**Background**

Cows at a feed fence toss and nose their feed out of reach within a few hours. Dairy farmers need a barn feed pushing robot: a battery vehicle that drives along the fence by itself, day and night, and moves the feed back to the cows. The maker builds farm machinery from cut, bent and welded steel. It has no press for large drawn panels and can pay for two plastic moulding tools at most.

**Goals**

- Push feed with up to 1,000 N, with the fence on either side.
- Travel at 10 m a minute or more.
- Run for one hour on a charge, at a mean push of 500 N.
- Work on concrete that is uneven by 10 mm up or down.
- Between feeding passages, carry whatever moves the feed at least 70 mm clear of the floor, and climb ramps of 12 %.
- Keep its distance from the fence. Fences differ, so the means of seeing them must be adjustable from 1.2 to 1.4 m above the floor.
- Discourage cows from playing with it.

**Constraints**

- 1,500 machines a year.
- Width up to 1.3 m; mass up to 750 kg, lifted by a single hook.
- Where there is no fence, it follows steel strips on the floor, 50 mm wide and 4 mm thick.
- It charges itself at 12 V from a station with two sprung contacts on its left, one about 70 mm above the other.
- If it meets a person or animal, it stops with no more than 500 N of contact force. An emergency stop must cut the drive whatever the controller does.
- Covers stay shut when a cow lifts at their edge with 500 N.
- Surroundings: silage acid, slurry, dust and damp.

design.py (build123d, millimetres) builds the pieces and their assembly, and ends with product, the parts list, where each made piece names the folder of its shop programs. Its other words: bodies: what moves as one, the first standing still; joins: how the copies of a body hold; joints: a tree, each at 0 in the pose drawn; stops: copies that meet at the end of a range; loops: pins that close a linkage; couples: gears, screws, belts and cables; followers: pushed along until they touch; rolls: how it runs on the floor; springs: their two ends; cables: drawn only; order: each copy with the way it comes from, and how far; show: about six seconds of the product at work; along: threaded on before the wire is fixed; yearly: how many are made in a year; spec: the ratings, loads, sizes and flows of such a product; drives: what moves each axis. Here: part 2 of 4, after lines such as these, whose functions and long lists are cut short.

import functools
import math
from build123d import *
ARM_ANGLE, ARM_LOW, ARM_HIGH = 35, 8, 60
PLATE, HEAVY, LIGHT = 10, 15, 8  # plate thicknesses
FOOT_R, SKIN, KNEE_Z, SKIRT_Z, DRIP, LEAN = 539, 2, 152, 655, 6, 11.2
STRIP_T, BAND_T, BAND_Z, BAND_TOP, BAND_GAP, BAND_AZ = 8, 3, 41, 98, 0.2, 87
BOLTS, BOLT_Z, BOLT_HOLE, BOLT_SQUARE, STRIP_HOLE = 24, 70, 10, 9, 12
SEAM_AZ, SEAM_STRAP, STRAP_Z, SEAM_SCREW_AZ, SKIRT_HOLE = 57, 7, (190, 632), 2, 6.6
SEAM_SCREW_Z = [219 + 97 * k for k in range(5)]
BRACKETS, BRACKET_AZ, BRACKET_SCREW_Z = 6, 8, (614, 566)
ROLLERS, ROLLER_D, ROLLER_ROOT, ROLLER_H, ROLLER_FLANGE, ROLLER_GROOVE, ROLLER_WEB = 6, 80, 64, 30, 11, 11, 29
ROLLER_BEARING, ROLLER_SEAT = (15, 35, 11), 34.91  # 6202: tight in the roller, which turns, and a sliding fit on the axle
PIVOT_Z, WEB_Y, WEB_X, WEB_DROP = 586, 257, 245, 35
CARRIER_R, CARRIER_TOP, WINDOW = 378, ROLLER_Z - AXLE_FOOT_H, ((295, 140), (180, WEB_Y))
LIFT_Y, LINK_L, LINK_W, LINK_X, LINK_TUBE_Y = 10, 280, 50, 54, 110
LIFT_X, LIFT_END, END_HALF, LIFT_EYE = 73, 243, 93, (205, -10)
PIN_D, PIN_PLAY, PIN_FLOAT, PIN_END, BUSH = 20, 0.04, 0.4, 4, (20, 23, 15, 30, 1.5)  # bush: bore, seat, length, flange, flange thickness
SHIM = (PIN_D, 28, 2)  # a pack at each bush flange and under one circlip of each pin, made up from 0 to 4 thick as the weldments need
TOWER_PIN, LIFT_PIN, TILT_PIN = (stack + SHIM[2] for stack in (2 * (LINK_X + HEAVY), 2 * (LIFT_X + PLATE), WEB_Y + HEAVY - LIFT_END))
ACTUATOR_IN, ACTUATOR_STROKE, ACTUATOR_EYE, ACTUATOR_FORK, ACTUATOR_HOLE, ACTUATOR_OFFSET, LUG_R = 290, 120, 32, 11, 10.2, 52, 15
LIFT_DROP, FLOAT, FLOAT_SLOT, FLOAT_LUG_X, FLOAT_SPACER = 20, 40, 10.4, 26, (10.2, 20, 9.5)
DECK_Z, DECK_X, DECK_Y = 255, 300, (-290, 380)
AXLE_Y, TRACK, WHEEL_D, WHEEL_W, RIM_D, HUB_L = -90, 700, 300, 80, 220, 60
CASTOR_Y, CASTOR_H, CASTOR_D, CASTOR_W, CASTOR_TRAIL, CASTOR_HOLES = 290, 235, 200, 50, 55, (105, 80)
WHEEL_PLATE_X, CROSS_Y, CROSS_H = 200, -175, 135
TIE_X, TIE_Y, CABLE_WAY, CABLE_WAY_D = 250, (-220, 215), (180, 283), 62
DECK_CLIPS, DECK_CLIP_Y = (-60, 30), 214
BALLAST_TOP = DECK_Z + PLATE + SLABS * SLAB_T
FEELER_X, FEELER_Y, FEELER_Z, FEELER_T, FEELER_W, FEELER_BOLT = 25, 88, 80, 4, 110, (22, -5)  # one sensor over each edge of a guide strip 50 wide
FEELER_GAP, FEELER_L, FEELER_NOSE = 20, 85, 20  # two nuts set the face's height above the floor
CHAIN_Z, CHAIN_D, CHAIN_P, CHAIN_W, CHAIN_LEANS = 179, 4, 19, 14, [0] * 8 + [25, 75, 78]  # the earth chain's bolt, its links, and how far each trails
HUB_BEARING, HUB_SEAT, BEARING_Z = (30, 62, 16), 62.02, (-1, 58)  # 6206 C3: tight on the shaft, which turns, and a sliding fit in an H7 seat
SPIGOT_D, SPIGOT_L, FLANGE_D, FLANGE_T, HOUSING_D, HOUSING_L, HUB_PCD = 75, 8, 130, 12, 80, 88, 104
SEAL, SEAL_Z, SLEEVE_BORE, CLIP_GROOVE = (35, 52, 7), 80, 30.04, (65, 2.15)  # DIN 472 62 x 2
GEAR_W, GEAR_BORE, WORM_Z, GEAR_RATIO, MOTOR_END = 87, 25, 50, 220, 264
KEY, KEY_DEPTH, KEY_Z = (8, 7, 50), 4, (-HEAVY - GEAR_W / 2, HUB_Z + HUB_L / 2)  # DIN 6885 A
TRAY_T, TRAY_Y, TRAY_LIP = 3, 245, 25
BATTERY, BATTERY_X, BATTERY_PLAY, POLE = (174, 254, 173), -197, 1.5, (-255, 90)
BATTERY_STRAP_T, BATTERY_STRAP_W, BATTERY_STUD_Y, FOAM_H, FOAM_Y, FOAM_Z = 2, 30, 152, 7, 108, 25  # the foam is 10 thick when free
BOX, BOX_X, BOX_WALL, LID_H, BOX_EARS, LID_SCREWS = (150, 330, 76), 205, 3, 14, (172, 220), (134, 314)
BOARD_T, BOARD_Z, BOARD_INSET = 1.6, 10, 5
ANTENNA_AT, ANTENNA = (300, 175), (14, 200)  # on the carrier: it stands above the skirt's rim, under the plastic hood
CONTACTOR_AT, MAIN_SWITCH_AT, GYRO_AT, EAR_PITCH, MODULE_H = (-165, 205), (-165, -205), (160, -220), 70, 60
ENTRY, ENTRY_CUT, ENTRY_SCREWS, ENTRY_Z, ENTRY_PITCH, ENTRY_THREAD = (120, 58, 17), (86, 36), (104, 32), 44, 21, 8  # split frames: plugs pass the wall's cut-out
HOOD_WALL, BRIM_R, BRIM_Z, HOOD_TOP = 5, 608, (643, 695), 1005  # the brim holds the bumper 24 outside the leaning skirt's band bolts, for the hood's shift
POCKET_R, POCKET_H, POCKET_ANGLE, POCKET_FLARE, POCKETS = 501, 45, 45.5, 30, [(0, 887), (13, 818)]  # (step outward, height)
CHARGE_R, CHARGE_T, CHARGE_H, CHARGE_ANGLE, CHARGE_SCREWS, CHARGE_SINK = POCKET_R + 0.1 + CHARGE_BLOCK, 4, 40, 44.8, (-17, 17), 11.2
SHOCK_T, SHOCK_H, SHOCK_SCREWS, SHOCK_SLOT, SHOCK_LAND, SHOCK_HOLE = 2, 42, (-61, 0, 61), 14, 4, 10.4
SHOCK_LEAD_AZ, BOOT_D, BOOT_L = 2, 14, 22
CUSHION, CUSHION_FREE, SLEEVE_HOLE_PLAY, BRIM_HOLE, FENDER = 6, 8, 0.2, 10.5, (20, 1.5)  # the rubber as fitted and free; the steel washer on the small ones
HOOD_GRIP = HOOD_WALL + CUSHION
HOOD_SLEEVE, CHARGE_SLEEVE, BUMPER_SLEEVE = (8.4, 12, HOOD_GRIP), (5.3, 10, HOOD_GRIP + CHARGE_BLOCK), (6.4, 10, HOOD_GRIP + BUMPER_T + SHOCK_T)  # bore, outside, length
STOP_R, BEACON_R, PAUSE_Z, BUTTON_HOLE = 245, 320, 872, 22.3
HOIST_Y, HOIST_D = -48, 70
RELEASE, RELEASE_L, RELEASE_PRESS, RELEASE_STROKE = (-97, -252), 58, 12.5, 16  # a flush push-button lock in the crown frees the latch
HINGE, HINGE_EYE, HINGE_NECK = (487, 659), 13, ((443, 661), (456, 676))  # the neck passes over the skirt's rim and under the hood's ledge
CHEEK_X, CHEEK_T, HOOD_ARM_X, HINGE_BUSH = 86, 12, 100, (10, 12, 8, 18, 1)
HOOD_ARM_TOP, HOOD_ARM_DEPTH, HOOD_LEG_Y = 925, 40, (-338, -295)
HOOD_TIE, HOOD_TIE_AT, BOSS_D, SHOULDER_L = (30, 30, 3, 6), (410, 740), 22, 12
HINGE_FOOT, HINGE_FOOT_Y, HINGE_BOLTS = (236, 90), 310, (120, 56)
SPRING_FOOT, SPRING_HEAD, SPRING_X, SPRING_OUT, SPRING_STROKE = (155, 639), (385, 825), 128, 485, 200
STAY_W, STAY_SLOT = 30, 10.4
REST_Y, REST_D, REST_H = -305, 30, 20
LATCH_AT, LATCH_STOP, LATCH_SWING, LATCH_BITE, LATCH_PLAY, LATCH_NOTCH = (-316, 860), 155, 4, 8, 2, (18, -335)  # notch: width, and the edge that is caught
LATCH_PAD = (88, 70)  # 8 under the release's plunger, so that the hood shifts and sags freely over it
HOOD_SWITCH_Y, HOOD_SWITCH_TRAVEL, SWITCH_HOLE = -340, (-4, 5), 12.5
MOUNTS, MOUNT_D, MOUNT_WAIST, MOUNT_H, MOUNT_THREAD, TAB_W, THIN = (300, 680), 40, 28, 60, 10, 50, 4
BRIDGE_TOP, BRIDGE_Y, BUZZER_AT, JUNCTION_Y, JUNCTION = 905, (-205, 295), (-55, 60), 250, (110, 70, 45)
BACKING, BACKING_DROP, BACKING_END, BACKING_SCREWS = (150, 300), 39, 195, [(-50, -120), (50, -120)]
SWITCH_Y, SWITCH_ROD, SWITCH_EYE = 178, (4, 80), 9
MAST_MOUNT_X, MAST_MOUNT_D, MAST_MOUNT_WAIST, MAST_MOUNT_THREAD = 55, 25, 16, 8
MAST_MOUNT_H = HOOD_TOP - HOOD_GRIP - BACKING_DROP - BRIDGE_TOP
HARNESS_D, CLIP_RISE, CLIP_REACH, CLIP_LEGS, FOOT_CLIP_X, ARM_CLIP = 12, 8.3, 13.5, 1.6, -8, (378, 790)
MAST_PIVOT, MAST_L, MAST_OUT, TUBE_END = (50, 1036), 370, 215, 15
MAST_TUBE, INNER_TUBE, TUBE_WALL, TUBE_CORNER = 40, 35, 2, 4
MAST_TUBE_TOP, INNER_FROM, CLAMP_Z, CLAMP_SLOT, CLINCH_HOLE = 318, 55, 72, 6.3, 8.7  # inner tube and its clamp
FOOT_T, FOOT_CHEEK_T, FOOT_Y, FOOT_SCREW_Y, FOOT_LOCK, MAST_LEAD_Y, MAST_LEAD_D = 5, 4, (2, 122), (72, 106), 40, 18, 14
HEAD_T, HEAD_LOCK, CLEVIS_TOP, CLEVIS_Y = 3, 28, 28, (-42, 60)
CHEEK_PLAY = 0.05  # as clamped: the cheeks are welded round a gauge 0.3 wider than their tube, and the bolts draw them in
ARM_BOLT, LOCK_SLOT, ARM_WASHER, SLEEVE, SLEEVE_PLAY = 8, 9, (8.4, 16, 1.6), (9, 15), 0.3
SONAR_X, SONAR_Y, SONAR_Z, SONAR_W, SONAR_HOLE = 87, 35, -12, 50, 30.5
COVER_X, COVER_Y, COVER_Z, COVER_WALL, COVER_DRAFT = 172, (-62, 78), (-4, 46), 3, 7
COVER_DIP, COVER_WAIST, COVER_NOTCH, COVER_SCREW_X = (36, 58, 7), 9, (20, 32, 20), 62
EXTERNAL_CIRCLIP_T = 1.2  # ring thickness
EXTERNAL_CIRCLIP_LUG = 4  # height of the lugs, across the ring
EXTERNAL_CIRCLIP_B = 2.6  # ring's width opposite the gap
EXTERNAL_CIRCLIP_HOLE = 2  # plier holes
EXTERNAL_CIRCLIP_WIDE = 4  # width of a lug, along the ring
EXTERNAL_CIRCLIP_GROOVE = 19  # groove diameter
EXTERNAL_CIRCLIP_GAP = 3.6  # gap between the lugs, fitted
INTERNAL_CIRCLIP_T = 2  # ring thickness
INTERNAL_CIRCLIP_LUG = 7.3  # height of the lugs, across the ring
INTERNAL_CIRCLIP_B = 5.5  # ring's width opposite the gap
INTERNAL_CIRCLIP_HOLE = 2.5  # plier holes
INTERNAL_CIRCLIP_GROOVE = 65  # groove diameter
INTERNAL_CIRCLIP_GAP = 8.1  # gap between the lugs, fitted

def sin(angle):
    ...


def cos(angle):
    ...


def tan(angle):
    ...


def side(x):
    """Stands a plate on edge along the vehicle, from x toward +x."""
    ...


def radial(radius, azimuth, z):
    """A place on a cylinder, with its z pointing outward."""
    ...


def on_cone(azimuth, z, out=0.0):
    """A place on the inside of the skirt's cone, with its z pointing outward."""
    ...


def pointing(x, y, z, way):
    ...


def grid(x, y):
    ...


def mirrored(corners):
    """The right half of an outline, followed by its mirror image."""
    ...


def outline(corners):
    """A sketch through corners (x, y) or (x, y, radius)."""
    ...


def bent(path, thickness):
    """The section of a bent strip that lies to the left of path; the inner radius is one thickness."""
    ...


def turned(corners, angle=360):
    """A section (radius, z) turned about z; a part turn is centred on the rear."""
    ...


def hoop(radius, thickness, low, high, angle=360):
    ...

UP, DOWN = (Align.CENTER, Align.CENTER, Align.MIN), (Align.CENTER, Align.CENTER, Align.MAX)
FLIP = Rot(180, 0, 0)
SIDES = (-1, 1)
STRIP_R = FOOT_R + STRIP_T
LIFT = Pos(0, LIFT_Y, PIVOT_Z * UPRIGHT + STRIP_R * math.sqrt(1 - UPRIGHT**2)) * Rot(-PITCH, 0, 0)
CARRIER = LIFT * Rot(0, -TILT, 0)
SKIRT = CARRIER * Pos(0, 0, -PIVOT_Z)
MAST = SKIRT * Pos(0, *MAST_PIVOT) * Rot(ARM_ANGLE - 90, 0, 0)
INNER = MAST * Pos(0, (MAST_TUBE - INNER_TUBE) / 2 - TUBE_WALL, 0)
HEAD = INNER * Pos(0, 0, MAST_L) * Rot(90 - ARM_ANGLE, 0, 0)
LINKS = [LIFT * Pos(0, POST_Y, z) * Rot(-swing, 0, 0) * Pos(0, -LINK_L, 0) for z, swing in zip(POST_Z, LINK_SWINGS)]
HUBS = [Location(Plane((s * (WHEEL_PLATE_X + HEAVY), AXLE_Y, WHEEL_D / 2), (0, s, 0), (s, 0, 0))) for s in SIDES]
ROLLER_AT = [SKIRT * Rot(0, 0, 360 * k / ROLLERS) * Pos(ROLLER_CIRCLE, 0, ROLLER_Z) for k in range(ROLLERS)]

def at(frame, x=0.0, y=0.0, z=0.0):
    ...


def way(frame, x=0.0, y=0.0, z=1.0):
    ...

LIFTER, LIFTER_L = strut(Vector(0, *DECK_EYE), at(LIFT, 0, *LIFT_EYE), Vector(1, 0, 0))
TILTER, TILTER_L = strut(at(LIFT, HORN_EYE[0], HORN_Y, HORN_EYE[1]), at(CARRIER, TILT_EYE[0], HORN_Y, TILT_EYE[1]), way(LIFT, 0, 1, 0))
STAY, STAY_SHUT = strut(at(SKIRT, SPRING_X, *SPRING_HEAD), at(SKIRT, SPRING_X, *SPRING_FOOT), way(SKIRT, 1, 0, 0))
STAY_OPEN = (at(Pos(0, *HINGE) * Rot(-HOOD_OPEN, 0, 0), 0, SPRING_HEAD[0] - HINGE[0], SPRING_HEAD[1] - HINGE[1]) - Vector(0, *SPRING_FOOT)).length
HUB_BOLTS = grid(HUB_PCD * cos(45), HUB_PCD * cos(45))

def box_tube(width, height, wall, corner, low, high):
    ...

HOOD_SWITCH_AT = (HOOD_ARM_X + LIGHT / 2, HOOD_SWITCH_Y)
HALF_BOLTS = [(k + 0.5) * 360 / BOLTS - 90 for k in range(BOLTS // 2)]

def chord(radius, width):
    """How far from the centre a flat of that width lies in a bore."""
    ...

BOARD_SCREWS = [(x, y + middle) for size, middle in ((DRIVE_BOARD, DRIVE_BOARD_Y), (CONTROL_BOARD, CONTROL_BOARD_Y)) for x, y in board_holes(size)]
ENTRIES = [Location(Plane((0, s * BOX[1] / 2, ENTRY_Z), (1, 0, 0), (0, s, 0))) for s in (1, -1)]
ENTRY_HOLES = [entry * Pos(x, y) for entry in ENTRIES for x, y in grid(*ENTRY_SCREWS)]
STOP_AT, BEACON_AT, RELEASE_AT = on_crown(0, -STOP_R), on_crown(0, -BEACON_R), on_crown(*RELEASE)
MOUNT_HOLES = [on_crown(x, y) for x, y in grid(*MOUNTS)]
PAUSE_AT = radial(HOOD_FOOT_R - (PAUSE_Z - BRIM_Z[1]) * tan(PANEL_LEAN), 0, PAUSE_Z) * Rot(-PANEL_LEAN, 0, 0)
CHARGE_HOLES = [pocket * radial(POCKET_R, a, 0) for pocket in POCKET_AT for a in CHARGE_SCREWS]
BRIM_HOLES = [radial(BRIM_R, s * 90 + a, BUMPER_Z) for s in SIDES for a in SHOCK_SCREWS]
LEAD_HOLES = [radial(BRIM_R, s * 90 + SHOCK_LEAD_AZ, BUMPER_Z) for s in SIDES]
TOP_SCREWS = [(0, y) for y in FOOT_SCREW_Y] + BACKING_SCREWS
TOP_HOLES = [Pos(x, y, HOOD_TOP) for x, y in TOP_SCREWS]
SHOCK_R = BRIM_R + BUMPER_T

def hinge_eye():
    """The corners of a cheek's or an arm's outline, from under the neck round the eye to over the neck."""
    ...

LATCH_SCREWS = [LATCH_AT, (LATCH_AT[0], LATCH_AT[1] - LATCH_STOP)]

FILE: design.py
def make_hood_arm():
    (back, front), top, under, toe, heel = HOOD_LEG_Y, HOOD_ARM_TOP, HOOD_ARM_TOP - HOOD_ARM_DEPTH, CARRIER_TOP + REST_H, HOOD_SWITCH_Y - 12
    with BuildPart() as arm:
        extrude(outline([*hinge_eye(), (446, 700, 20), (402, top, 30), (back - 26, top, 15), (back - 26, top - 30, 15), (back, top - 65, 40), (back, toe + 28, 15), (heel, toe + 12, 8),
                         (heel, toe, 3), (front, toe, 3), (front, under, 30), (350, under, 30), (400, 690, 30)]), LIGHT)
        with Locations(HINGE):
            Hole(HINGE_BUSH[1] / 2)
        with Locations(SPRING_HEAD, HOOD_TIE_AT):
            Hole(8.5 / 2)  # one holds the boss for welding, one vents the tie
        with Locations(*LATCH_SCREWS):
            Hole(8 / 2)
        with Locations((ARM_CLIP[0] + CLIP_REACH, ARM_CLIP[1])):
            Hole(5 / 2)
    return arm.part


MOUNT_SEATS = [hole * Pos(0, 0, -HOOD_GRIP - MOUNT_H) for hole in MOUNT_HOLES]
TAB_REACH = (at(MOUNT_SEATS[-1], z=-LIGHT).X - HOOD_ARM_X - LIGHT) / way(MOUNT_SEATS[-1], 1, 0, 0).X


def make_mount_tab():
    with BuildPart() as tab:
        extrude(outline([(-TAB_REACH, -TAB_W / 2), (TAB_W / 2, -TAB_W / 2, MOUNT_D / 2), (TAB_W / 2, TAB_W / 2, MOUNT_D / 2), (-TAB_REACH, TAB_W / 2)]), LIGHT)
        Hole(9 / 2)
    return tab.part


def make_hood_latch():
    """Hangs on the left arm. Its tail's weight keeps the nose under the carrier plate; the release button in the crown presses its pad down."""
    edge, catch = LATCH_NOTCH[1] - LATCH_AT[0], CARRIER_TOP - LIGHT - LATCH_PLAY - LATCH_AT[1]
    tip, throat, short = edge + LATCH_BITE, edge - 3, math.degrees((STAY_SLOT - 10) / 2 / LATCH_STOP)
    (reach, pad), slot = LATCH_PAD, SlotArc(CenterArc((0, 0), LATCH_STOP, 270 + short, LATCH_SWING - 2 * short), STAY_SLOT)
    with BuildPart() as latch:
        with BuildSketch():
            add(outline([(reach, pad, 4), (reach - 36, pad, 10), (-14, 22, 20), (-85, -5, 10), (-85, -75, 10), (-15, -95, 20), (-15, -160, 30), (edge - 18, -195, 30), (edge - 18, catch + 3, 10),
                         (edge - 10, catch - 24, 1.5), (edge - 6, catch - 24, 1.5), (tip, catch - 3, 1), (tip, catch, 0.5), (throat, catch, 2), (throat, catch + 40, 10),
                         (24, -LATCH_STOP - 18, 15), (24, 0, 30), (reach, pad - 22, 6)]))
            Circle(STAY_SLOT / 2, mode=Mode.SUBTRACT)
            add(slot, mode=Mode.SUBTRACT)
        extrude(amount=PLATE)
    return latch.part


def make_hood_tie():
    return box_tube(*HOOD_TIE, -HOOD_ARM_X, HOOD_ARM_X)


BOSS_FACE = SPRING_X - SHOULDER_L / 2


def make_cheek_boss():
    return ring(8, BOSS_D, BOSS_FACE - CHEEK_X - CHEEK_T)


def make_arm_boss():
    return ring(8, BOSS_D, BOSS_FACE - HOOD_ARM_X - LIGHT)


JUNCTION_SCREWS = [(s * JUNCTION[0] / 2, JUNCTION_Y) for s in SIDES]
SWITCHES = [(0, s * SWITCH_Y) for s in SIDES]
MAST_MOUNTS = [(s * MAST_MOUNT_X, SWITCH_Y) for s in SIDES]
BACKING_PATH = mirrored([(-BACKING_END, -BACKING_DROP), (THIN - BACKING[1] / 2, -BACKING_DROP), (THIN - BACKING[1] / 2, -THIN)])


def make_hood_bridge():
    with BuildPart() as bridge:
        extrude(outline(mirrored([(HOOD_ARM_X, BRIDGE_Y[0], 5), (HOOD_ARM_X, BRIDGE_Y[1], 5)])), THIN)
        for places, diameter in ((SWITCHES, SWITCH_HOLE), ([BUZZER_AT], BUTTON_HOLE), (JUNCTION_SCREWS + MAST_MOUNTS, 6.6), ([(0, HOIST_Y)], HOIST_D + 10), ([(0, MAST_LEAD_Y + 2)], 36)):
            with Locations(*places):
                Hole(diameter / 2)
    return bridge.part


def make_hood_backing():
    """Lies under the crown, its x along the vehicle: it carries the mast, and its two feet take the bumper switches' rods along."""
    with BuildPart() as backing:
        with BuildSketch(Plane.XZ):
            add(bent(BACKING_PATH, THIN))
        extrude(amount=BACKING[0] / 2, both=True)
        for places, diameter in ((TOP_SCREWS, 9), ([(0, HOIST_Y)], HOIST_D + 10), ([(0, MAST_LEAD_Y)], 32), (SWITCHES, SWITCH_EYE), (MAST_MOUNTS, 6.6)):
            with Locations(*[(y, x) for x, y in places]):
                Hole(diameter / 2)
    return backing.part


def make_hood_stay():
    with BuildPart() as stay:
        with BuildSketch():
            SlotCenterPoint((STAY_OPEN / 2, 0), (0, 0), STAY_W)
            first, last = STAY_SHUT - 5, STAY_OPEN - (STAY_SLOT - 10) / 2  # the slot's far end stops the open hood
            SlotCenterPoint(((first + last) / 2, 0), (first, 0), STAY_SLOT, mode=Mode.SUBTRACT)
        extrude(amount=PLATE)
        Hole(STAY_SLOT / 2)
    return stay.part


# Sensor arm and head

FOOT_HALF = MAST_TUBE / 2 + CHEEK_PLAY + FOOT_CHEEK_T
FOOT_RISE = MAST_PIVOT[1] - HOOD_TOP
CLEVIS_HALF = INNER_TUBE / 2 + CHEEK_PLAY + HEAD_T
SONAR_PATH = [(SONAR_X, SONAR_Z - 25), (SONAR_X, CLEVIS_TOP + HEAD_T), (-SONAR_X, CLEVIS_TOP + HEAD_T), (-SONAR_X, SONAR_Z - 25)]


def lock_slot(radius, start):
    """The arc in which a clamp bolt runs over the arm's range."""
    short = math.degrees(((LOCK_SLOT - ARM_BOLT) / 2 - 0.1) / radius)
    return SlotArc(CenterArc((0, 0), radius, start + ARM_LOW + short, ARM_HIGH - ARM_LOW - 2 * short), LOCK_SLOT)


def make_mast_foot():
    with BuildPart() as foot:  # its cheeks are welded on, as the brake can't close so deep a U
        extrude(outline(mirrored([(FOOT_HALF, y) for y in FOOT_Y])), FOOT_T)
        with Locations(*[(0, y) for y in FOOT_SCREW_Y]):
            Hole(9 / 2)
        with Locations((0, MAST_LEAD_Y)):
            Hole(MAST_LEAD_D / 2)
    return foot.part


def make_mast_cheek():
    y, z, slot = MAST_PIVOT[0], FOOT_RISE, lock_slot(FOOT_LOCK, 0)
    with BuildPart() as cheek:
        with BuildSketch():
            add(outline([(FOOT_Y[0], FOOT_T), (FOOT_Y[1], FOOT_T), (FOOT_Y[1], 26, 6), (y + 44, z + 34, 20), (y + 16, z + 52, 10), (y - 18, z + 10, 10), (FOOT_Y[0], 26, 6)]))
            with Locations((y, z)):
                Circle(8.5 / 2, mode=Mode.SUBTRACT)
                add(slot, mode=Mode.SUBTRACT)
        extrude(amount=FOOT_CHEEK_T)
    return cheek.part


MAST_HOLES, INNER_HOLES = [(0, 8.2), (FOOT_LOCK, 8.2)], [(MAST_L, 8.2), (MAST_L - HEAD_LOCK, 8.2)]


def make_mast_tube():
    with BuildPart() as tube:
        add(box_tube(MAST_TUBE, MAST_TUBE, TUBE_WALL, TUBE_CORNER, -TUBE_END, MAST_TUBE_TOP))
        for z, diameter in MAST_HOLES:
            with Locations(side(0) * Pos(0, z)):
                Hole(diameter / 2)
        with BuildSketch(Plane((0, 0, CLAMP_Z + MAST_OUT / 2), (0, 0, 1), (0, 1, 0))):
            SlotCenterToCenter(MAST_OUT, CLAMP_SLOT)
        extrude(amount=MAST_TUBE, mode=Mode.SUBTRACT)
    return tube.part


def make_inner_tube():
    with BuildPart() as tube:
        add(box_tube(INNER_TUBE, INNER_TUBE, TUBE_WALL, TUBE_CORNER, INNER_FROM, MAST_L + TUBE_END))
        for z, diameter in INNER_HOLES:
            with Locations(side(0) * Pos(0, z)):
                Hole(diameter / 2)
        with Locations(pointing(0, 0, CLAMP_Z, (0, 1, 0))):
            Cylinder(CLINCH_HOLE / 2, INNER_TUBE, align=UP, mode=Mode.SUBTRACT)
    return tube.part


def crush_sleeve(tube):
    """Stands between a tube's walls, so that its bolt clamps through solid metal."""
    half = tube / 2 - TUBE_WALL - SLEEVE_PLAY / 2
    return hoop(SLEEVE[0] / 2, (SLEEVE[1] - SLEEVE[0]) / 2, -half, half)


def make_mast_sleeve():
    return crush_sleeve(MAST_TUBE)


def make_head_sleeve():
    return crush_sleeve(INNER_TUBE)


def make_head_cheek():
    slot = lock_slot(HEAD_LOCK, 180)
    with BuildPart() as cheek:
        with BuildSketch():
            add(outline([(CLEVIS_Y[0], CLEVIS_TOP, 4), (CLEVIS_Y[0], -14, 12), (-22, -38, 12), (-4, -34, 8), (16, 10, 6), (CLEVIS_Y[1], 10, 4), (CLEVIS_Y[1], CLEVIS_TOP)]))
            Circle(8.5 / 2, mode=Mode.SUBTRACT)
            add(slot, mode=Mode.SUBTRACT)
        extrude(amount=HEAD_T)
    return cheek.part


def make_sonar_bracket():
    with BuildPart() as bracket:
        with BuildSketch(Plane.XZ):
            add(bent(SONAR_PATH, HEAD_T))
        extrude(amount=SONAR_W / 2, both=True)
        with Locations(side(0) * Pos(0, SONAR_Z)):
            Hole(SONAR_HOLE / 2)
        with GridLocations(2 * COVER_SCREW_X, 0, 2, 1):
            Hole(4.5 / 2)
    return bracket.part


@functools.cache
def cover_body(wall=0):
    """The head cover's outside, or with wall, its room: a waisted tub with a dip over the arm."""
    (rear, front), (rim, top), (flat, slope, depth) = COVER_Y, COVER_Z, COVER_DIP
    with BuildPart() as body:
        for z in (rim - bool(wall), top + 1):
            with BuildSketch(Plane.XY.offset(z)):
                add(outline(mirrored([(flat, rear + COVER_WAIST, 20), (slope + 8, rear, 30), (COVER_X - 28, rear, 30), (COVER_X, rear + 30, 30),
                                      (COVER_X, front - 30, 30), (COVER_X - 28, front, 30), (slope + 8, front, 30), (flat, front - COVER_WAIST, 20)])))
                if inset := wall + (z - rim) * tan(COVER_DRAFT):
                    offset(amount=-inset)
        loft(ruled=True)
        with BuildSketch(Plane.XZ):
            add(outline(mirrored([(flat + wall / 6, top - depth - wall, 25 + wall), (slope + wall / 6, top - wall, 25 - wall), (2 * COVER_X, top - wall), (2 * COVER_X, 2 * top)])))
        extrude(amount=2 * front, both=True, mode=Mode.SUBTRACT)
        fillet(body.edges().filter_by(lambda e: e.bounding_box().min.Z > top - depth - wall - 0.1 and e.bounding_box().size.Y < front), 5 - wall)
    return body.part


def make_head_cover():
    (narrow, wide, high), rim, seat = COVER_NOTCH, COVER_Z[0], CLEVIS_TOP + HEAD_T
    with BuildPart() as cover:
        add(cover_body())
        add(cover_body(COVER_WALL), mode=Mode.SUBTRACT)
        with BuildSketch(Plane.XZ):  # lets the arm in at its lowest setting
            add(outline(mirrored([(wide, rim - 1), (narrow, rim + high, 4)])))
        extrude(amount=2 * COVER_X, mode=Mode.SUBTRACT)
        with BuildSketch(Plane.YZ):  # clears the sensors' beams
            with Locations((SONAR_Y - 15, 0)):
                add(outline(mirrored([(48, rim - 1), (24, rim + 13, 20)])))
        extrude(amount=2 * COVER_X, both=True, mode=Mode.SUBTRACT)
        with Locations(*[(s * COVER_SCREW_X, SONAR_Y, seat) for s in SIDES]):  # screw bosses
            Cone(4.2, 4.5, COVER_Z[1] - seat - 2, align=UP)
            Cone(1.7, 1.6, COVER_Z[1] - seat - COVER_WALL - 0.5, align=UP, mode=Mode.SUBTRACT)
    return cover.part


# Standard parts

HEXAGON = {5: (8, 3.5), 6: (10, 4), 8: (13, 5.3), 10: (16, 6.4), 12: (18, 7.5), 16: (24, 10)}  # across flats, head height
LOCK_NUT = {5: (4.7, 6.2), 6: (5.2, 7), 8: (6.8, 9.2), 10: (8.4, 11.4), 16: (14.8, 19.6)}  # hexagon's height, whole height


def hexagon(flats, low, high):
    with BuildPart() as prism:
        with BuildSketch(Plane.XY.offset(low)):
            RegularPolygon(flats / 2, 6, major_radius=False)
        extrude(amount=high - low)
    return prism.part


def screw(head, d, length, socket=None):
    """A head on a plain shank; socket: its key size and the height of the head's top."""
    with BuildPart() as part:
        add(head)
        Cylinder(d / 2, length, align=DOWN)
        if socket:
            add(hexagon(socket[0], socket[1] * 0.45, socket[1] + 1), mode=Mode.SUBTRACT)
    return part.part


def hex_bolt(d, length):
    return screw(hexagon(HEXAGON[d][0], 0, HEXAGON[d][1]), d, length)


def cap_screw(d, length):
    return screw(hoop(0, (1.5 * d + 1) / 2, 0, d), d, length, (0.8 * d, d))


def domed(diameter, height):
    return turned([(0, 0), (diameter / 2, 0), (diameter / 2, 0.2 * height), (0.33 * diameter, height, 0.3 * diameter), (0, height)])


def button_screw(d, length):
    return screw(domed(1.75 * d, 0.55 * d), d, length, (0.64 * d, 0.55 * d))


def pan_screw(d, length):
    return screw(domed(1.87 * d, 0.8 * d), d, length)


def countersunk_screw(d, length):
    with BuildPart() as part:
        add(turned([(0, 0), (0, -length), (d / 2, -length), (d / 2, -0.62 * d), (1.12 * d, 0)]))
        add(hexagon(0.6 * d, -0.4 * d, 1), mode=Mode.SUBTRACT)
    return part.part


def carriage_bolt(d, length):
    with BuildPart() as bolt:
        with BuildSketch(Plane.XZ):
            with BuildLine():
                Polyline((0, 4.5), (0, 0), (10, 0), (10, 0.5))
                RadiusArc((10, 0.5), (0, 4.5), -14.5)
            make_face()
        revolve(axis=Axis.Z)
        Box(d, d, 5, align=DOWN)
        Cylinder(d / 2, length, align=DOWN)
    return bolt.part


def shoulder_screw(length):
    """ISO 7379, shoulder 10, thread M8; the shoulder seats on z = 0."""
    with BuildPart() as part:
        add(turned([(0, -13), (3.25, -13), (4, -12.25), (4, -2.8), (3.125, -2.8), (3.125, 0), (4.7, 0), (5, 0.3), (5, length - 2), (4.7, length - 2), (4.7, length),
                    (8, length), (8, length + 6.4), (7.4, length + 7), (0, length + 7)]))
        add(hexagon(5, length + 2.8, length + 8), mode=Mode.SUBTRACT)
    return part.part


def lock_nut(d):
    with BuildPart() as nut:
        add(hexagon(HEXAGON[d][0], 0, LOCK_NUT[d][0]))
        Cylinder(0.45 * HEXAGON[d][0], LOCK_NUT[d][1], align=UP)
        Hole(d / 2)
    return nut.part


def thin_nut(d, flats, height):
    with BuildPart() as nut:
        add(hexagon(flats, 0, height))
        Hole(d / 2)
    return nut.part


def make_weld_nut():
    with BuildPart() as nut:
        Box(10, 10, 5, align=UP)
        Hole(6 / 2)
    return nut.part


def ring(bore, outside, height):
    return hoop(bore / 2, (outside - bore) / 2, 0, height)


def bearing_rings(bore, outside, width):
    race = bore + 0.32 * (outside - bore)
    return ring(bore, race, width), ring(race + 0.6, outside, width)


def flanged_bush(bore, seat, length, flange, thickness):
    return turned([(bore / 2, -length), (seat / 2 - 0.4, -length), (seat / 2, 0.8 - length), (seat / 2, 0), (flange / 2, 0), (flange / 2, thickness), (bore / 2, thickness)])


def make_external_circlip_ring():
    inner = EXTERNAL_CIRCLIP_GROOVE / 2  # it sits on the groove's floor
    across = EXTERNAL_CIRCLIP_GAP / 2 + EXTERNAL_CIRCLIP_WIDE / 2  # from the middle to a plier hole
    with BuildPart() as ring:
        with BuildSketch() as flat:
            with Locations((0, 0.2 * EXTERNAL_CIRCLIP_B)):
                Circle(inner + 0.8 * EXTERNAL_CIRCLIP_B)  # off centre: the ring thins towards its lugs
            with Locations((-across, -0.6 * inner), (across, -0.6 * inner)):
                Rectangle(EXTERNAL_CIRCLIP_WIDE, inner + EXTERNAL_CIRCLIP_LUG, align=(Align.CENTER, Align.MAX))
            Circle(inner + EXTERNAL_CIRCLIP_LUG, mode=Mode.INTERSECT)
            Circle(inner, mode=Mode.SUBTRACT)
            Rectangle(EXTERNAL_CIRCLIP_GAP, inner + 2 * EXTERNAL_CIRCLIP_LUG, align=(Align.CENTER, Align.MAX), mode=Mode.SUBTRACT)
            fillet(flat.vertices(), 0.15 * EXTERNAL_CIRCLIP_B)
            down = math.sqrt((inner + EXTERNAL_CIRCLIP_LUG - EXTERNAL_CIRCLIP_HOLE) ** 2 - across**2)
            with Locations((-across, -down), (across, -down)):
                Circle(EXTERNAL_CIRCLIP_HOLE / 2, mode=Mode.SUBTRACT)  # for the pliers
        extrude(amount=EXTERNAL_CIRCLIP_T)
    return ring.part


def make_internal_circlip_ring():
    outer = INTERNAL_CIRCLIP_GROOVE / 2  # it presses on the groove's floor
    reach, across = outer - INTERNAL_CIRCLIP_LUG + INTERNAL_CIRCLIP_HOLE, INTERNAL_CIRCLIP_GAP / 2 + INTERNAL_CIRCLIP_HOLE  # a plier hole from the middle of the ring, and of the gap
    turn = math.asin(across / reach)
    with BuildPart() as ring:
        with BuildSketch() as flat:
            Circle(outer + INTERNAL_CIRCLIP_B)
            with Locations((0, -0.2 * INTERNAL_CIRCLIP_B)):
                Circle(outer - 0.8 * INTERNAL_CIRCLIP_B, mode=Mode.SUBTRACT)  # off centre: the ring thins towards its lugs
            with Locations(Location((0, 0, 0), (0, 0, math.degrees(turn)))):
                with Locations((-INTERNAL_CIRCLIP_GAP / 4, -outer)):
                    Rectangle(2 * INTERNAL_CIRCLIP_HOLE + INTERNAL_CIRCLIP_GAP / 2, 2 * INTERNAL_CIRCLIP_LUG)
            mirror(about=Plane.YZ)
            Circle(outer, mode=Mode.INTERSECT)
            Rectangle(INTERNAL_CIRCLIP_GAP, 2 * outer, align=(Align.CENTER, Align.MAX), mode=Mode.SUBTRACT)
            fillet(flat.vertices(), 0.2 * INTERNAL_CIRCLIP_B)
            with Locations(*[(side * across, -reach * math.cos(turn)) for side in (-1, 1)]):
                Circle(INTERNAL_CIRCLIP_HOLE / 2, mode=Mode.SUBTRACT)  # for the pliers
        extrude(amount=INTERNAL_CIRCLIP_T)
    return ring.part


def make_clevis_clip():
    with BuildPart() as clip:
        add(ring(8, 16, 1))
        with Locations((0, -8, 0)):
            Box(6.5, 16, 4, mode=Mode.SUBTRACT)
    return clip.part


def make_shaft_seal():
    shaft, bore, width = SEAL[0] / 2, SEAL[1] / 2, SEAL[2]
    return turned([(bore, 0.5), (bore, width), (shaft, width), (shaft, width - 0.7), (shaft + 1.5, width - 2), (shaft, 2), (shaft + 1.6, 0.3), (shaft + 2.6, 0.8), (shaft + 2.2, width - 2), (bore - 2.2, width - 2), (bore - 2.2, 0), (bore - 0.5, 0)])


def make_key():
    with BuildPart() as key:
        with BuildSketch():
            SlotOverall(KEY[2] - 0.1, KEY[0])
        extrude(amount=KEY[1])
    return key.part


def clevis_pin(grip):
    end = -grip - 0.2
    return turned([(0, 3), (7.5, 3), (7.5, 0), (5, 0), (5, end), (4, end), (4, end - 1.05), (5, end - 1.05), (5, end - 3), (4.4, end - 3.6), (0, end - 3.6)])


def make_eye_bolt():
    with BuildPart() as bolt:
        add(turned([(0, -30), (10, -30), (10, 0), (20, 0), (20, 6), (5, 14), (0, 14)]))
        with Locations(Location((0, 0, 35), (90, 0, 0))):
            Torus(28, 8)
    return bolt.part


def make_earth_chain():
    """Hangs from the origin and trails along -y; every other link lies across the vehicle."""
    r = (CHAIN_W - CHAIN_D) / 2
    straight = (CHAIN_P + CHAIN_D) / 2 - r
    with BuildPart() as link:
        with BuildLine(Plane.XZ):
            Line((r, 0), (r, straight))
            ThreePointArc((r, straight), (0, straight + r), (-r, straight))
            Line((-r, straight), (-r, -straight))
            ThreePointArc((-r, -straight), (0, -straight - r), (r, -straight))
            Line((r, -straight), (r, 0))
        with BuildSketch():
            with Locations((r, 0)):
                Circle(CHAIN_D / 2)
        sweep()
    joint, links = Vector(0, 0, CHAIN_D / 2), []
    for k, lean in enumerate(CHAIN_LEANS):
        step = Vector(0, -sin(lean), -cos(lean)) * (CHAIN_P - CHAIN_D - 0.04 if k % 2 else CHAIN_P + CHAIN_D)
        links.append(Pos(joint + step / 2) * Rot(-lean, 0, 0) * Rot(0, 0, 90 * (k % 2)) * link.part.solid())
        joint += step
    return Part(links)



def keyed_bore(diameter, length):
    with BuildPart() as bore:
        Cylinder(diameter / 2, length)
        with Locations((0, diameter / 2, 0)):
            Box(KEY[0] + 0.04, 2 * (KEY[1] - KEY_DEPTH + 0.3), length)
    return bore.part


def make_wheel_centre():
    rim, half = RIM_D / 2, WHEEL_W / 2
    with BuildPart() as centre:
        add(turned([(0, -HUB_L / 2), (30, -HUB_L / 2), (32, -4, 6), (rim - 6, -4, 6), (rim - 4, -half), (rim, -half), (rim, half), (rim - 4, half), (rim - 6, 4, 6), (32, 4, 6), (30, HUB_L / 2), (0, HUB_L / 2)]))
        add(keyed_bore(HUB_BEARING[0], WHEEL_W), mode=Mode.SUBTRACT)
        with PolarLocations(70, 5):
            Hole(18)
    return centre.part


def make_tyre():
    rim, tread, half = RIM_D / 2, WHEEL_D / 2, WHEEL_W / 2
    with BuildPart() as groove:  # one chevron of the herringbone
        with BuildSketch(Plane.YZ.offset(tread - 9)):
            Polygon((-16, 0), (12, -half - 1), (22, -half - 1), (-6, 0), (22, half + 1), (12, half + 1), align=None)
        extrude(amount=12)
    with BuildPart() as tyre:
        add(turned([(rim, -half), (tread - 4, -half), (tread, 4 - half), (tread, half - 4), (tread - 4, half), (rim, half)]))
        with PolarLocations(0, 24):
            add(groove.part, mode=Mode.SUBTRACT)
    return tyre.part


WORM = pointing(0, 0, WORM_Z, (0, 1, 0))

def make_gearbox_case():
    with BuildPart() as case:
        with BuildSketch(Plane.YZ):
            add(outline(mirrored([(60, -62, 15), (60, WORM_Z + 36, 15)])))
        extrude(amount=GEAR_W / 2, both=True)
        with Locations(side(0)):
            Cylinder(SPIGOT_D / 2 - 0.1, GEAR_W + 8)
            Cylinder(40.1 / 2, GEAR_W + 8, mode=Mode.SUBTRACT)
            Cylinder(41, 24.4, mode=Mode.SUBTRACT)
        with Locations(*[side(s * (GEAR_W / 2 - 8)) * Pos(*p) for s in SIDES for p in HUB_BOLTS]):
            Cylinder(10 / 2, 16, mode=Mode.SUBTRACT)
        with Locations(WORM):
            Cylinder(13, 70.4, mode=Mode.SUBTRACT)
        with Locations(WORM * Pos(0, 0, -52.2)):
            Cylinder(12.1 / 2, 120, align=UP, mode=Mode.SUBTRACT)
    return case.part


def make_gearbox_output():
    with BuildPart() as output:
        Cylinder(40 / 2, GEAR_W + 8)
        Cylinder(38, 24)  # the worm wheel
        add(keyed_bore(GEAR_BORE, 2 * GEAR_W), mode=Mode.SUBTRACT)
    return output.part


def make_motor_stator():
    return turned([(6.05, 60), (42, 60), (42, 72), (40, 72), (40, 210, 3), (6.05, 210), (6.05, 196), (27, 196), (27, 84), (6.05, 84)])


def make_motor_rotor():
    """Worm, armature, brake disc and encoder magnet on one shaft."""
    steps = [(6, -52), (11, -35), (6, 35), (26, 90), (6, 190), (30, 213), (6, 219), (14, 245), (0, 252)]
    return turned([(0, -52), *[p for (r, z), (_, next_z) in zip(steps, steps[1:]) for p in ((r, z), (r, next_z))], (0, 252)])


def make_motor_brake():
    return turned([(31, 210), (38, 210), (38, 242, 2), (7, 242), (7, 219.3), (31, 219.3)])


def make_motor_encoder():
    return turned([(15, 242), (25, 242), (25, MOTOR_END - 6, 2), (9, MOTOR_END - 6), (9, MOTOR_END), (0, MOTOR_END), (0, 253), (15, 253)])


def make_castor_plate():
    with BuildPart() as plate:
        with BuildSketch():
            RectangleRounded(110, 140, 10)
        extrude(amount=-4)
        add(turned([(0, -4), (31, -4), (39, -10.3), (7, -10.3), (7, -22.2), (10.5, -22.2), (7, -25.8), (0, -25.8)]))  # upper race and king pin
        with Locations(*grid(*CASTOR_HOLES[::-1])):
            Hole(11 / 2)
    return plate.part


CASTOR_AXLE = Pos(-CASTOR_TRAIL, 0, CASTOR_D / 2 - CASTOR_H) * Rot(90, 0, 0)


def make_castor_fork():
    with BuildPart() as fork:
        with BuildSketch(Plane.YZ):
            add(bent([(33.5, -CASTOR_H), (33.5, -18), (-33.5, -18), (-33.5, -CASTOR_H)], 4))
        extrude(amount=CASTOR_D, both=True)
        with BuildSketch(Plane.XZ):
            add(outline([(43, -17), (-43, -17), (-CASTOR_TRAIL - 24, CASTOR_D / 2 - CASTOR_H - 18, 12), (-CASTOR_TRAIL + 8, CASTOR_D / 2 - CASTOR_H - 18, 12), (43, -32)]))
        extrude(amount=CASTOR_D, both=True, mode=Mode.INTERSECT)
        add(turned([(0, -18), (43, -18), (39, -10.5), (0, -10.5)]))  # lower race
        with Locations((0, 0, -18)):
            Cylinder(7.1, 30, mode=Mode.SUBTRACT)
        with Locations(CASTOR_AXLE):
            Cylinder(6, 86)
            add([hexagon(19, 33.5, 41), hexagon(19, -41, -33.5)])
    return fork.part


def make_castor_wheel():
    tread, half = CASTOR_D / 2, CASTOR_W / 2
    right = [(6.1, 29.3), (13, 29.3), (13, 10), (66, 10), (66, half - 2), (76, half - 2), (76, half), (tread, half, 8)]
    return turned(right + [(c[0], -c[1], *c[2:]) for c in reversed(right)])


def actuator_fork(z, toward):
    with BuildPart() as cut:
        with Locations((0, 0, z - toward * 2)):
            Box(2 * ACTUATOR_EYE, ACTUATOR_FORK, 2 * LUG_R + 10)
        with Locations(Pos(0, 0, z) * Rot(90, 0, 0)):
            Cylinder(ACTUATOR_HOLE / 2, 2 * ACTUATOR_EYE)
    return cut.part


def make_actuator_housing():
    eye, low, high = ACTUATOR_EYE, 24, ACTUATOR_IN - 34
    with BuildPart() as housing:
        with BuildSketch(Plane.XY.offset(low)):
            with Locations((-ACTUATOR_OFFSET / 2, 0)):
                SlotCenterToCenter(ACTUATOR_OFFSET, 56)
        extrude(amount=45)
        fillet(housing.edges().filter_by(Plane.XY), 3)
        Box(eye - 4, eye, low + 1, align=UP)
        Cylinder(eye / 2 - 2, eye, rotation=(90, 0, 0))
        add(actuator_fork(0, 1), mode=Mode.SUBTRACT)
        add(turned([(0, low + 40), (22, low + 40), (22, high - 14), (24, high - 14), (24, high), (0, high)]))  # tube and wiper cap
        with Locations((-ACTUATOR_OFFSET, 0, low)):
            Cylinder(6, 10, align=DOWN)  # cable gland
        with Locations((0, 0, low + 44)):
            Cylinder(eye / 2 + 0.1, ACTUATOR_IN, align=UP, mode=Mode.SUBTRACT)
    return housing.part


def make_actuator_motor():
    with BuildPart() as motor:
        with Locations((-ACTUATOR_OFFSET, 0, 69)):
            Cylinder(25, 100, align=UP)
        fillet(motor.edges().group_by(Axis.Z)[-1], 4)
    return motor.part


def make_actuator_rod():
    with BuildPart() as rod:
        add(turned([(0, 68), (ACTUATOR_EYE / 2, 68), (ACTUATOR_EYE / 2, ACTUATOR_IN + 12), (ACTUATOR_EYE / 2 - 2, ACTUATOR_IN + 14), (0, ACTUATOR_IN + 14)]))
        add(actuator_fork(ACTUATOR_IN, -1), mode=Mode.SUBTRACT)
    return rod.part


def gas_spring_end(barrel):
    with BuildPart() as end:
        add(barrel)
        Box(14, PLATE, 24, align=UP)
        Cylinder(10, PLATE, rotation=(90, 0, 0))
        Cylinder(10.1 / 2, PLATE, rotation=(90, 0, 0), mode=Mode.SUBTRACT)
    return end.part


def make_gas_spring_tube():
    return gas_spring_end(turned([(0, 22), (9, 22, 3), (9, SPRING_OUT - SPRING_STROKE - 25, 2), (4.1, SPRING_OUT - SPRING_STROKE - 25), (4.1, 28), (0, 28)]))


def make_gas_spring_rod():
    return gas_spring_end(hoop(0, 4, 22, SPRING_OUT - SPRING_STROKE - 28))


def waisted_mount(end, waist, top, bore, depth):
    """From the radii of its ends, waist and two tapped holes, its height, and the holes' depth."""
    return turned([(bore, 0), (end, 0), (end, 3), (waist, 14, 15), (waist, top - 14, 15), (end, top - 3), (end, top), (bore, top), (bore, top - depth), (0, top - depth),
                   (0, depth), (bore, depth)])


def make_rubber_mount():
    return waisted_mount(MOUNT_D / 2, MOUNT_WAIST / 2, MOUNT_H, 8 / 2, MOUNT_THREAD)


def make_mast_mount():
    return waisted_mount(MAST_MOUNT_D / 2, MAST_MOUNT_WAIST / 2, MAST_MOUNT_H, 6 / 2, MAST_MOUNT_THREAD)


def make_rubber_stop():
    return turned([(0, -10), (4, -10), (4, 0), (REST_D / 2, 0), (REST_D / 2, REST_H, 3), (0, REST_H)])


def make_battery():
    with BuildPart() as battery:
        Box(*BATTERY, align=UP)
        fillet(battery.edges().filter_by(Axis.Z), 8)
        chamfer(battery.edges().filter_by(Plane.XY), 2)
        with Locations(*[(POLE[0] - BATTERY_X, s * POLE[1], BATTERY[2]) for s in SIDES]):
            Cone(9.5, 8.5, 21, align=UP)
    return battery.part


def pole_clamp(reach):
    """On a battery's tapered pole, with its cable end toward +x."""
    with BuildPart() as clamp:
        with Locations(((reach - 15) / 2, 0, 0)):
            Box(reach + 15, 28, 16, align=UP)
        with Locations((0, 0, -3)):
            Cone(9.5, 8.5, 21, align=UP, mode=Mode.SUBTRACT)
    return clamp.part


def make_battery_fuse():
    with BuildPart() as fuse:
        add(pole_clamp(51))
        with Locations((34, 0, 16)):
            Box(22, 22, 14, align=UP)
    return fuse.part


def module(pitch, width, height):
    """A sealed block with a mounting ear at each end."""
    with BuildPart() as block:
        Box(pitch - 22, width, height, align=UP)
        fillet(block.edges().filter_by(Axis.Z), 5)
        with BuildSketch():
            SlotCenterToCenter(pitch, 18)
        extrude(amount=3)
        with GridLocations(pitch, 0, 2, 1):
            Hole(6.6 / 2)
    return block.part


KEY_SEAT = Pos(0, 0, MODULE_H - 20)


def make_main_switch_body():
    with BuildPart() as body:
        add(module(EAR_PITCH, 44, MODULE_H))
        with Locations(KEY_SEAT):
            Cylinder(12.2 / 2, MODULE_H, align=UP, mode=Mode.SUBTRACT)
            with Locations((6, 6, 0)):
                Box(16, 16, 6.2, align=UP, mode=Mode.SUBTRACT)  # a quarter turn
    return body.part


def make_main_switch_key():
    with BuildPart() as key:
        Cylinder(12 / 2, 30, align=UP)
        with Locations((6, 0, 0)):
            Box(12, 4, 6, align=UP)
        with BuildSketch(Plane.XZ):
            with Locations((0, 38)):
                RectangleRounded(44, 22, 6)
        extrude(amount=4, both=True)
    return key.part


def make_box_base():
    with BuildPart() as base:
        with BuildSketch():
            RectangleRounded(*BOX[:2], 8)
        extrude(amount=BOX[2])
        with BuildSketch(Plane.XY.offset(BOX_WALL)):
            RectangleRounded(BOX[0] - 2 * BOX_WALL, BOX[1] - 2 * BOX_WALL, 5)
            with Locations(*grid(*LID_SCREWS)):
                Circle(6, mode=Mode.SUBTRACT)
        extrude(amount=BOX[2], mode=Mode.SUBTRACT)
        with BuildSketch():
            with GridLocations(0, BOX_EARS[1], 1, 2):
                SlotCenterToCenter(BOX_EARS[0], 20)
            with Locations(*grid(*BOX_EARS)):
                Circle(6.6 / 2, mode=Mode.SUBTRACT)
        extrude(amount=BOX_WALL)
        with Locations(*[(x, y, BOARD_Z) for x, y in BOARD_SCREWS]):
            Cylinder(3.5, BOARD_Z - 1, align=DOWN)
            Cylinder(3 / 2, 7, align=DOWN, mode=Mode.SUBTRACT)
        with Locations(*[(x, y, BOX[2]) for x, y in grid(*LID_SCREWS)]):
            Cylinder(4 / 2, 14, align=DOWN, mode=Mode.SUBTRACT)
        with BuildSketch(*ENTRIES):
            RectangleRounded(*ENTRY_CUT, 3)
        extrude(amount=-BOX_WALL, mode=Mode.SUBTRACT)
        with Locations(*ENTRY_HOLES):
            Cylinder(4.5, ENTRY_THREAD + 4, align=DOWN)
            Cylinder(4 / 2, ENTRY_THREAD + 2, align=DOWN, mode=Mode.SUBTRACT)
    return base.part


def make_box_lid():
    with BuildPart() as lid:
        with BuildSketch():
            RectangleRounded(*BOX[:2], 8)
        extrude(amount=LID_H)
        chamfer(lid.edges().group_by(Axis.Z)[-1], 1.5)
        with BuildSketch():
            RectangleRounded(BOX[0] - 2 * BOX_WALL, BOX[1] - 2 * BOX_WALL, 5)
            with Locations(*grid(*LID_SCREWS)):
                Circle(6, mode=Mode.SUBTRACT)
        extrude(amount=LID_H - BOX_WALL, mode=Mode.SUBTRACT)
        with Locations(*grid(*LID_SCREWS)):
            Hole(4.5 / 2)
    return lid.part


def entry_frame(leads, upward):
    """A two-part frame whose slit rubber inserts close round finished leads; upward: the sign of its y."""
    with BuildPart() as frame:
        with BuildSketch():
            RectangleRounded(*ENTRY[:2], 6)
        extrude(amount=ENTRY[2])
        with Locations(*grid(*ENTRY_SCREWS)):
            Hole(4.5 / 2)
        for column, row, diameter in leads.values():
            with Locations((column * ENTRY_PITCH, upward * row * ENTRY_PITCH)):
                Hole(diameter / 2 + 0.1)
    return frame.part


def barrel_sensor(front, back):
    """M30 x 1.5, with its shoulder on z = 0, its face toward +z and its plug behind."""
    with BuildPart() as sensor:
        add([turned([(0, front), (15, front, 1), (15, -back), (6, -back), (6, -back - 8), (0, -back - 8)]), hexagon(36, 0, 5)])
    return sensor.part


def make_strip_sensor():
    """M30 x 1.5 all along behind its nose, with its face on z = 0 and its plug on top."""
    return turned([(0, 0), (15, 0, 1), (15, FEELER_L), (6, FEELER_L), (6, FEELER_L + 8), (0, FEELER_L + 8)])


def make_stop_body():
    return turned([(0, -47), (10, -47), (10, -16), (11, -16), (11, 0), (18, 0), (18, 9, 1.5), (9, 9), (9, 2), (0, 2)])


def make_stop_head():
    return turned([(0, 7), (8.9, 7), (8.9, 14), (17, 14), (17, 35), (20, 35), (20, 42, 2), (0, 45)])


def make_beacon():
    return turned([(0, -30), (9, -30), (9, -16), (11, -16), (11, 0), (20, 0), (19, 17, 12), (0, 20)])


def make_pause_button():
    return turned([(0, -30), (9, -30), (9, -16), (11, -16), (11, 0), (13.5, 0), (13.5, 1.5), (11.5, 3), (9, 3), (9, 2), (8.5, 2), (8.5, 3), (0, 3.3)])


def make_release_body():
    collar = -12 - RELEASE_STROKE
    return turned([(8, 3), (12.5, 3), (14, 1.5), (14, 0), (11, 0), (11, -16), (10.3, -16), (10.3, -36), (8, -36), (8, collar), (9, collar), (9, -8), (8, -8)])


def make_release_plunger():
    return turned([(0, 3), (7.9, 3), (7.9, -8), (8.9, -8), (8.9, -12), (7.9, -12), (7.9, -RELEASE_L, 7), (0, -RELEASE_L)])


def make_antenna():
    rod, tip = ANTENNA[0] / 2, ANTENNA[1]
    return turned([(0, -18), (6, -18), (6, 0), (12, 0), (12, 10), (rod, 24), (rod, tip, 5), (0, tip)])


def make_buzzer():
    return turned([(0, -16), (11, -16), (11, 0), (18, 0), (18, 20, 2), (3, 20), (3, 16), (0, 16)])


SWITCH_BARREL = [(0, -36), (4, -36), (4, -28), (6, -28), (6, 10)]


def make_bumper_switch():
    """Its rod stands on a close-wound spring, which bends any way."""
    rod, tip = SWITCH_ROD[0] / 2, SWITCH_ROD[1]
    return turned([*SWITCH_BARREL, (3.5, 10), (3.5, 26), (rod, 29), (rod, tip, 1.5), (0, tip)])


def make_hood_switch_body():
    low, high = HOOD_SWITCH_TRAVEL
    return turned([*SWITCH_BARREL, (3.05, 10), (3.05, high + 2), (4.05, high + 2), (4.05, low), (0, low)])


def make_hood_switch_plunger():
    return turned([(0, 0), (4, 0), (4, 2), (3, 2), (3, REST_H, 2), (0, REST_H)])


def make_hoist_cover():
    """Its soft ribs, drawn as they stand free, grip any wall from 3 to 8."""
    bore = HOIST_D / 2
    ribs = [corner for z in (-1, -3.5, -6) for corner in ((bore - 0.5, z), (bore + 0.4, z), (bore + 0.4, z - 1))]
    return turned([(0, 4), (bore + 6, 3, 2), (bore + 6, 0), (bore - 0.5, 0), *ribs, (bore - 1, -10), (bore - 3, -10), (bore - 3, 1), (0, 1.5)])


def make_lead_grommet():
    hole, lip = MAST_LEAD_D / 2, MAST_LEAD_D / 2 + 2.5
    return turned([(4.5, -2), (hole - 0.5, -2), (hole + 1, -0.5), (hole + 1, 0), (hole, 0), (hole, FOOT_T), (lip, FOOT_T), (lip, FOOT_T + 2, 1), (4.5, FOOT_T + 2)])


def make_way_bush():
    hole = CABLE_WAY_D / 2
    return turned([(hole - 3, -9), (hole - 0.5, -9), (hole, -7), (hole, 0), (hole + 4, 0), (hole + 4, 2), (hole - 3, 2, 1.5)])


def make_cable_clip():
    """The cable runs along y; the screw stands at +x."""
    with BuildPart() as clip:
        with BuildSketch(Plane.XZ):
            Rectangle(CLIP_REACH + 6, CLIP_LEGS, align=Align.MIN)
            with Locations((0, CLIP_RISE)):
                Circle(CLIP_RISE)
                Circle(HARNESS_D / 2, mode=Mode.SUBTRACT)
        extrude(amount=6, both=True)
        with Locations((CLIP_REACH, 0)):
            Hole(5.3 / 2)
    return clip.part


def make_ring_terminal():
    with BuildPart() as terminal:
        with BuildSketch():
            Circle(9.5 / 2)
            Rectangle(10, 4.8, align=(Align.MIN, Align.CENTER))
            Circle(5.3 / 2, mode=Mode.SUBTRACT)
        extrude(amount=1)
        with Locations(side(8.3) * Pos(0, 2.8)):
            Cylinder(6.7 / 2, 13.5, align=UP)
    return terminal.part


def make_weld_tab():
    with BuildPart() as tab:
        with BuildSketch(Plane.XZ):
            add(bent([(-0.4, 9), (-0.4, 0), (5, 0)], 0.8))
        extrude(amount=4.8 / 2, both=True)
    return tab.part


def make_lead_boot():
    """Covers the strip's tab and its receptacle through bumper and brim."""
    return turned([(5.7, 0), (BOOT_D / 2, 0), (BOOT_D / 2, BOOT_L - 6), (4, BOOT_L), (2.1, BOOT_L), (2.1, BOOT_L - 5), (3.2, BOOT_L - 7), (3.2, 3), (5.7, 2)])


# Places of the small parts

PINS = [(middle * Pos(0, 0, SHIM[2] / 2), grip) for middle, grip in (
    *[(link * side(0), TOWER_PIN) for link in LINKS], *[(link * Pos(0, LINK_L, 0) * side(0), LIFT_PIN) for link in LINKS],
    *[(LIFT * pointing(0, s * (LIFT_END + WEB_Y + HEAVY) / 2, 0, (0, s, 0)), TILT_PIN) for s in SIDES])]
PIN_CLIPS = [pin * turn * Pos(0, 0, grip / 2 + PIN_FLOAT + 0.05) for pin, grip in PINS for turn in (FLIP, Pos())]
LINK_BUSHES = [link * place for link in LINKS for s in SIDES for place in (pointing(s * LINK_X, 0, 0, (-s, 0, 0)), pointing(s * (LINK_X + HEAVY), LINK_L, 0, (s, 0, 0)))]
WEB_BUSHES = [CARRIER * pointing(0, s * WEB_Y, 0, (0, -s, 0)) for s in SIDES]
CLIP_SHIMS = [pin * Pos(0, 0, grip / 2 - SHIM[2]) for pin, grip in PINS]
FLANGE_SHIMS = [bush * Pos(0, 0, BUSH[4] + PIN_FLOAT) for bush in LINK_BUSHES[::2] + LINK_BUSHES[1::2] + WEB_BUSHES]
CLEVIS_PINS = [frame * pointing(0, s * ACTUATOR_EYE / 2, z, (0, s, 0)) for frame, z, s in ((LIFTER, 0, 1), (TILTER, 0, -1), (TILTER, TILTER_L, -1))]
FLOAT_GRIP = 2 * (FLOAT_LUG_X + PLATE)
FLOAT_PIN = LIFT * pointing(FLOAT_GRIP / 2, *LIFT_EYE, (1, 0, 0))
CLEVIS_CLIPS = [pin * Pos(0, 0, -grip - 1.22) for pin, grip in (*[(pin, ACTUATOR_EYE) for pin in CLEVIS_PINS], (FLOAT_PIN, FLOAT_GRIP))]
HALVES = [SKIRT * Rot(0, 0, SEAM_AZ + 90 + 180 * k) for k in range(2)]
BANDS = [SKIRT * Rot(0, 0, BAND_AZ + 90 + 180 * k) for k in range(2)]
SEAMS = [SKIRT * Rot(0, 0, SEAM_AZ + 180 * k) for k in range(2)]
BAND_BOLTS = [band * radial(STRIP_R + BAND_T, a, BOLT_Z) for band in BANDS for a in HALF_BOLTS]
BAND_GRIP = STRIP_R + BAND_T - chord(FOOT_R - SKIN, 13)
SEAM_SCREWS = [seam * on_cone(SEAM_SCREW_AZ, z, SKIN) for seam in SEAMS for z in SEAM_SCREW_Z]
BRACKET_AZIMUTHS = [SEAM_AZ + BRACKET_AZ + 360 * k / BRACKETS for k in range(BRACKETS)]
SKIRT_SCREWS = [SKIRT * on_cone(a, z, SKIN) for a in BRACKET_AZIMUTHS for z in BRACKET_SCREW_Z] + SEAM_SCREWS
HINGES, SPRING_FEET, SPRING_HEADS = [[SKIRT * pointing(s * x, *place, (s, 0, 0)) for s in SIDES] for x, place in ((CHEEK_X + CHEEK_T, HINGE), (BOSS_FACE, SPRING_FOOT), (BOSS_FACE, SPRING_HEAD))]
LATCH_PINS = [SKIRT * pointing(-HOOD_ARM_X, *place, (1, 0, 0)) for place in LATCH_SCREWS]
HOOD_SWITCH = SKIRT * Pos(*HOOD_SWITCH_AT, CARRIER_TOP)
CLIPS = [*[Location(Plane((x, DECK_CLIP_Y, DECK_Z), (0, -1, 0), (0, 0, -1))) for x in DECK_CLIPS], SKIRT * Pos(FOOT_CLIP_X, HINGE_FOOT_Y, CARRIER_TOP + LIGHT) * Rot(0, 0, 90),
         SKIRT * Location(Plane((HOOD_ARM_X, *ARM_CLIP), (0, 1, 0), (-1, 0, 0)))]
BRIDGE = SKIRT * Pos(0, 0, BRIDGE_TOP)
UNDER_BRIDGE = BRIDGE * Pos(0, 0, -THIN)
BUTTONS = [SKIRT * place for place in (STOP_AT, BEACON_AT, PAUSE_AT, RELEASE_AT)]
WALL_SAG = (0.06, 0.05, 0.1, 0.06)  # a flat nut bears with its rim on the hollow wall
ANTENNA_SEAT = SKIRT * Pos(*ANTENNA_AT, CARRIER_TOP)
SWITCH_SEATS = [*[(BRIDGE * Pos(x, y), THIN) for x, y in SWITCHES], (HOOD_SWITCH, LIGHT)]
MOUNT_FEET = [SKIRT * seat for seat in MOUNT_SEATS]
MAST_MOUNT_FEET = [BRIDGE * Pos(x, y) for x, y in MAST_MOUNTS]
MAST_MOUNT_BOLTS = [foot * seat for seat in (Pos(0, 0, MAST_MOUNT_H + THIN), Pos(0, 0, -THIN) * FLIP) for foot in MAST_MOUNT_FEET]
CROWN_SCREWS = [SKIRT * hole for hole in TOP_HOLES + MOUNT_HOLES]
SHOCK_PLACES = [SKIRT * hole * Pos(0, 0, SHOCK_R + SHOCK_T - BRIM_R) for hole in BRIM_HOLES]
BUMPER_SLEEVES = [place * FLIP for place in SHOCK_PLACES]
BUMPER_WASHERS = [sleeve * Pos(0, 0, BUMPER_SLEEVE[2]) for sleeve in BUMPER_SLEEVES]
TABS = [SKIRT * hole * Pos(0, 0, chord(SHOCK_R, BOOT_D) - BRIM_R) * Rot(0, 180, 0) for hole in LEAD_HOLES]
CHARGE_SLEEVES = [SKIRT * hole * Pos(0, 0, chord(CHARGE_R, CHARGE_SLEEVE[1]) - POCKET_R) * FLIP for hole in CHARGE_HOLES]
CHARGE_WASHERS = [sleeve * Pos(0, 0, CHARGE_SLEEVE[2]) for sleeve in CHARGE_SLEEVES]
CROWN_CUSHIONS = [place * FLIP * Pos(0, 0, HOOD_WALL) for place in CROWN_SCREWS]
SIDE_CUSHIONS = [washer * Pos(0, 0, -CUSHION) for washer in BUMPER_WASHERS + CHARGE_WASHERS]
TERMINALS = [washer * Pos(0, 0, FENDER[1] + LOCK_NUT[5][0]) * Rot(0, 0, 180) for washer in CHARGE_WASHERS]
FEELERS = [Pos(s * FEELER_X, FEELER_Y, FEELER_GAP) for s in SIDES]
FEELER_NUTS = [Pos(s * FEELER_X, FEELER_Y, z) * turn for z, turn in ((FEELER_Z, FLIP), (FEELER_Z + FEELER_T, Pos())) for s in SIDES]
CHAIN_WASHER = Location(Plane((0, CROSS_Y - PLATE - CHAIN_D, CHAIN_Z), (1, 0, 0), (0, -1, 0)))
EARTH_LUG = CHAIN_WASHER * Pos(0, 0, 1)
SONARS = [HEAD * pointing(s * SONAR_X, SONAR_Y, SONAR_Z, (s, 0, 0)) for s in SIDES]
FOOT_BOLTS = [MAST * Pos(0, 0, z) * side(0) for z, _ in MAST_HOLES]
HEAD_BOLTS = [INNER * Pos(0, 0, z) * side(0) for z, _ in INNER_HOLES]
ARM_WASHERS = [bolt * turn * Pos(0, 0, half) for turn in (Pos(), FLIP) for bolts, half in ((FOOT_BOLTS, FOOT_HALF), (HEAD_BOLTS, CLEVIS_HALF)) for bolt in bolts]
ARM_SEATS = [washer * Pos(0, 0, ARM_WASHER[2]) for washer in ARM_WASHERS]
MAST_CLAMP = INNER * pointing(0, 0, CLAMP_Z, (0, 1, 0))
TRAY_TOP = BALLAST_TOP + TRAY_T
MAIN_SWITCH = Pos(*MAIN_SWITCH_AT, TRAY_TOP)
FOAM_PADS = [pad for s in SIDES for pad in (Pos(BATTERY_X, s * FOAM_Y, TRAY_TOP + BATTERY[2]), pointing(BATTERY_X, s * BATTERY[1] / 2, TRAY_TOP + FOAM_Z, (0, s, 0)))]


def behind(place, depth):
    """The place of a nut that faces a screw's head through that depth."""
    return place * Pos(0, 0, -depth) * FLIP


def copied(piece, places):
    return [place * piece for place in places]


if __name__ == "__main__":
    hub_inner, hub_outer = bearing_rings(*HUB_BEARING)
    roller_inner, roller_outer = bearing_rings(*ROLLER_BEARING)
    hub_bearings = [hub * Pos(0, 0, z) for hub in HUBS for z in BEARING_Z]
    roller_bearings = [roller * Pos(0, 0, z) for roller in ROLLER_AT for z in (0, ROLLER_H - ROLLER_BEARING[2])]
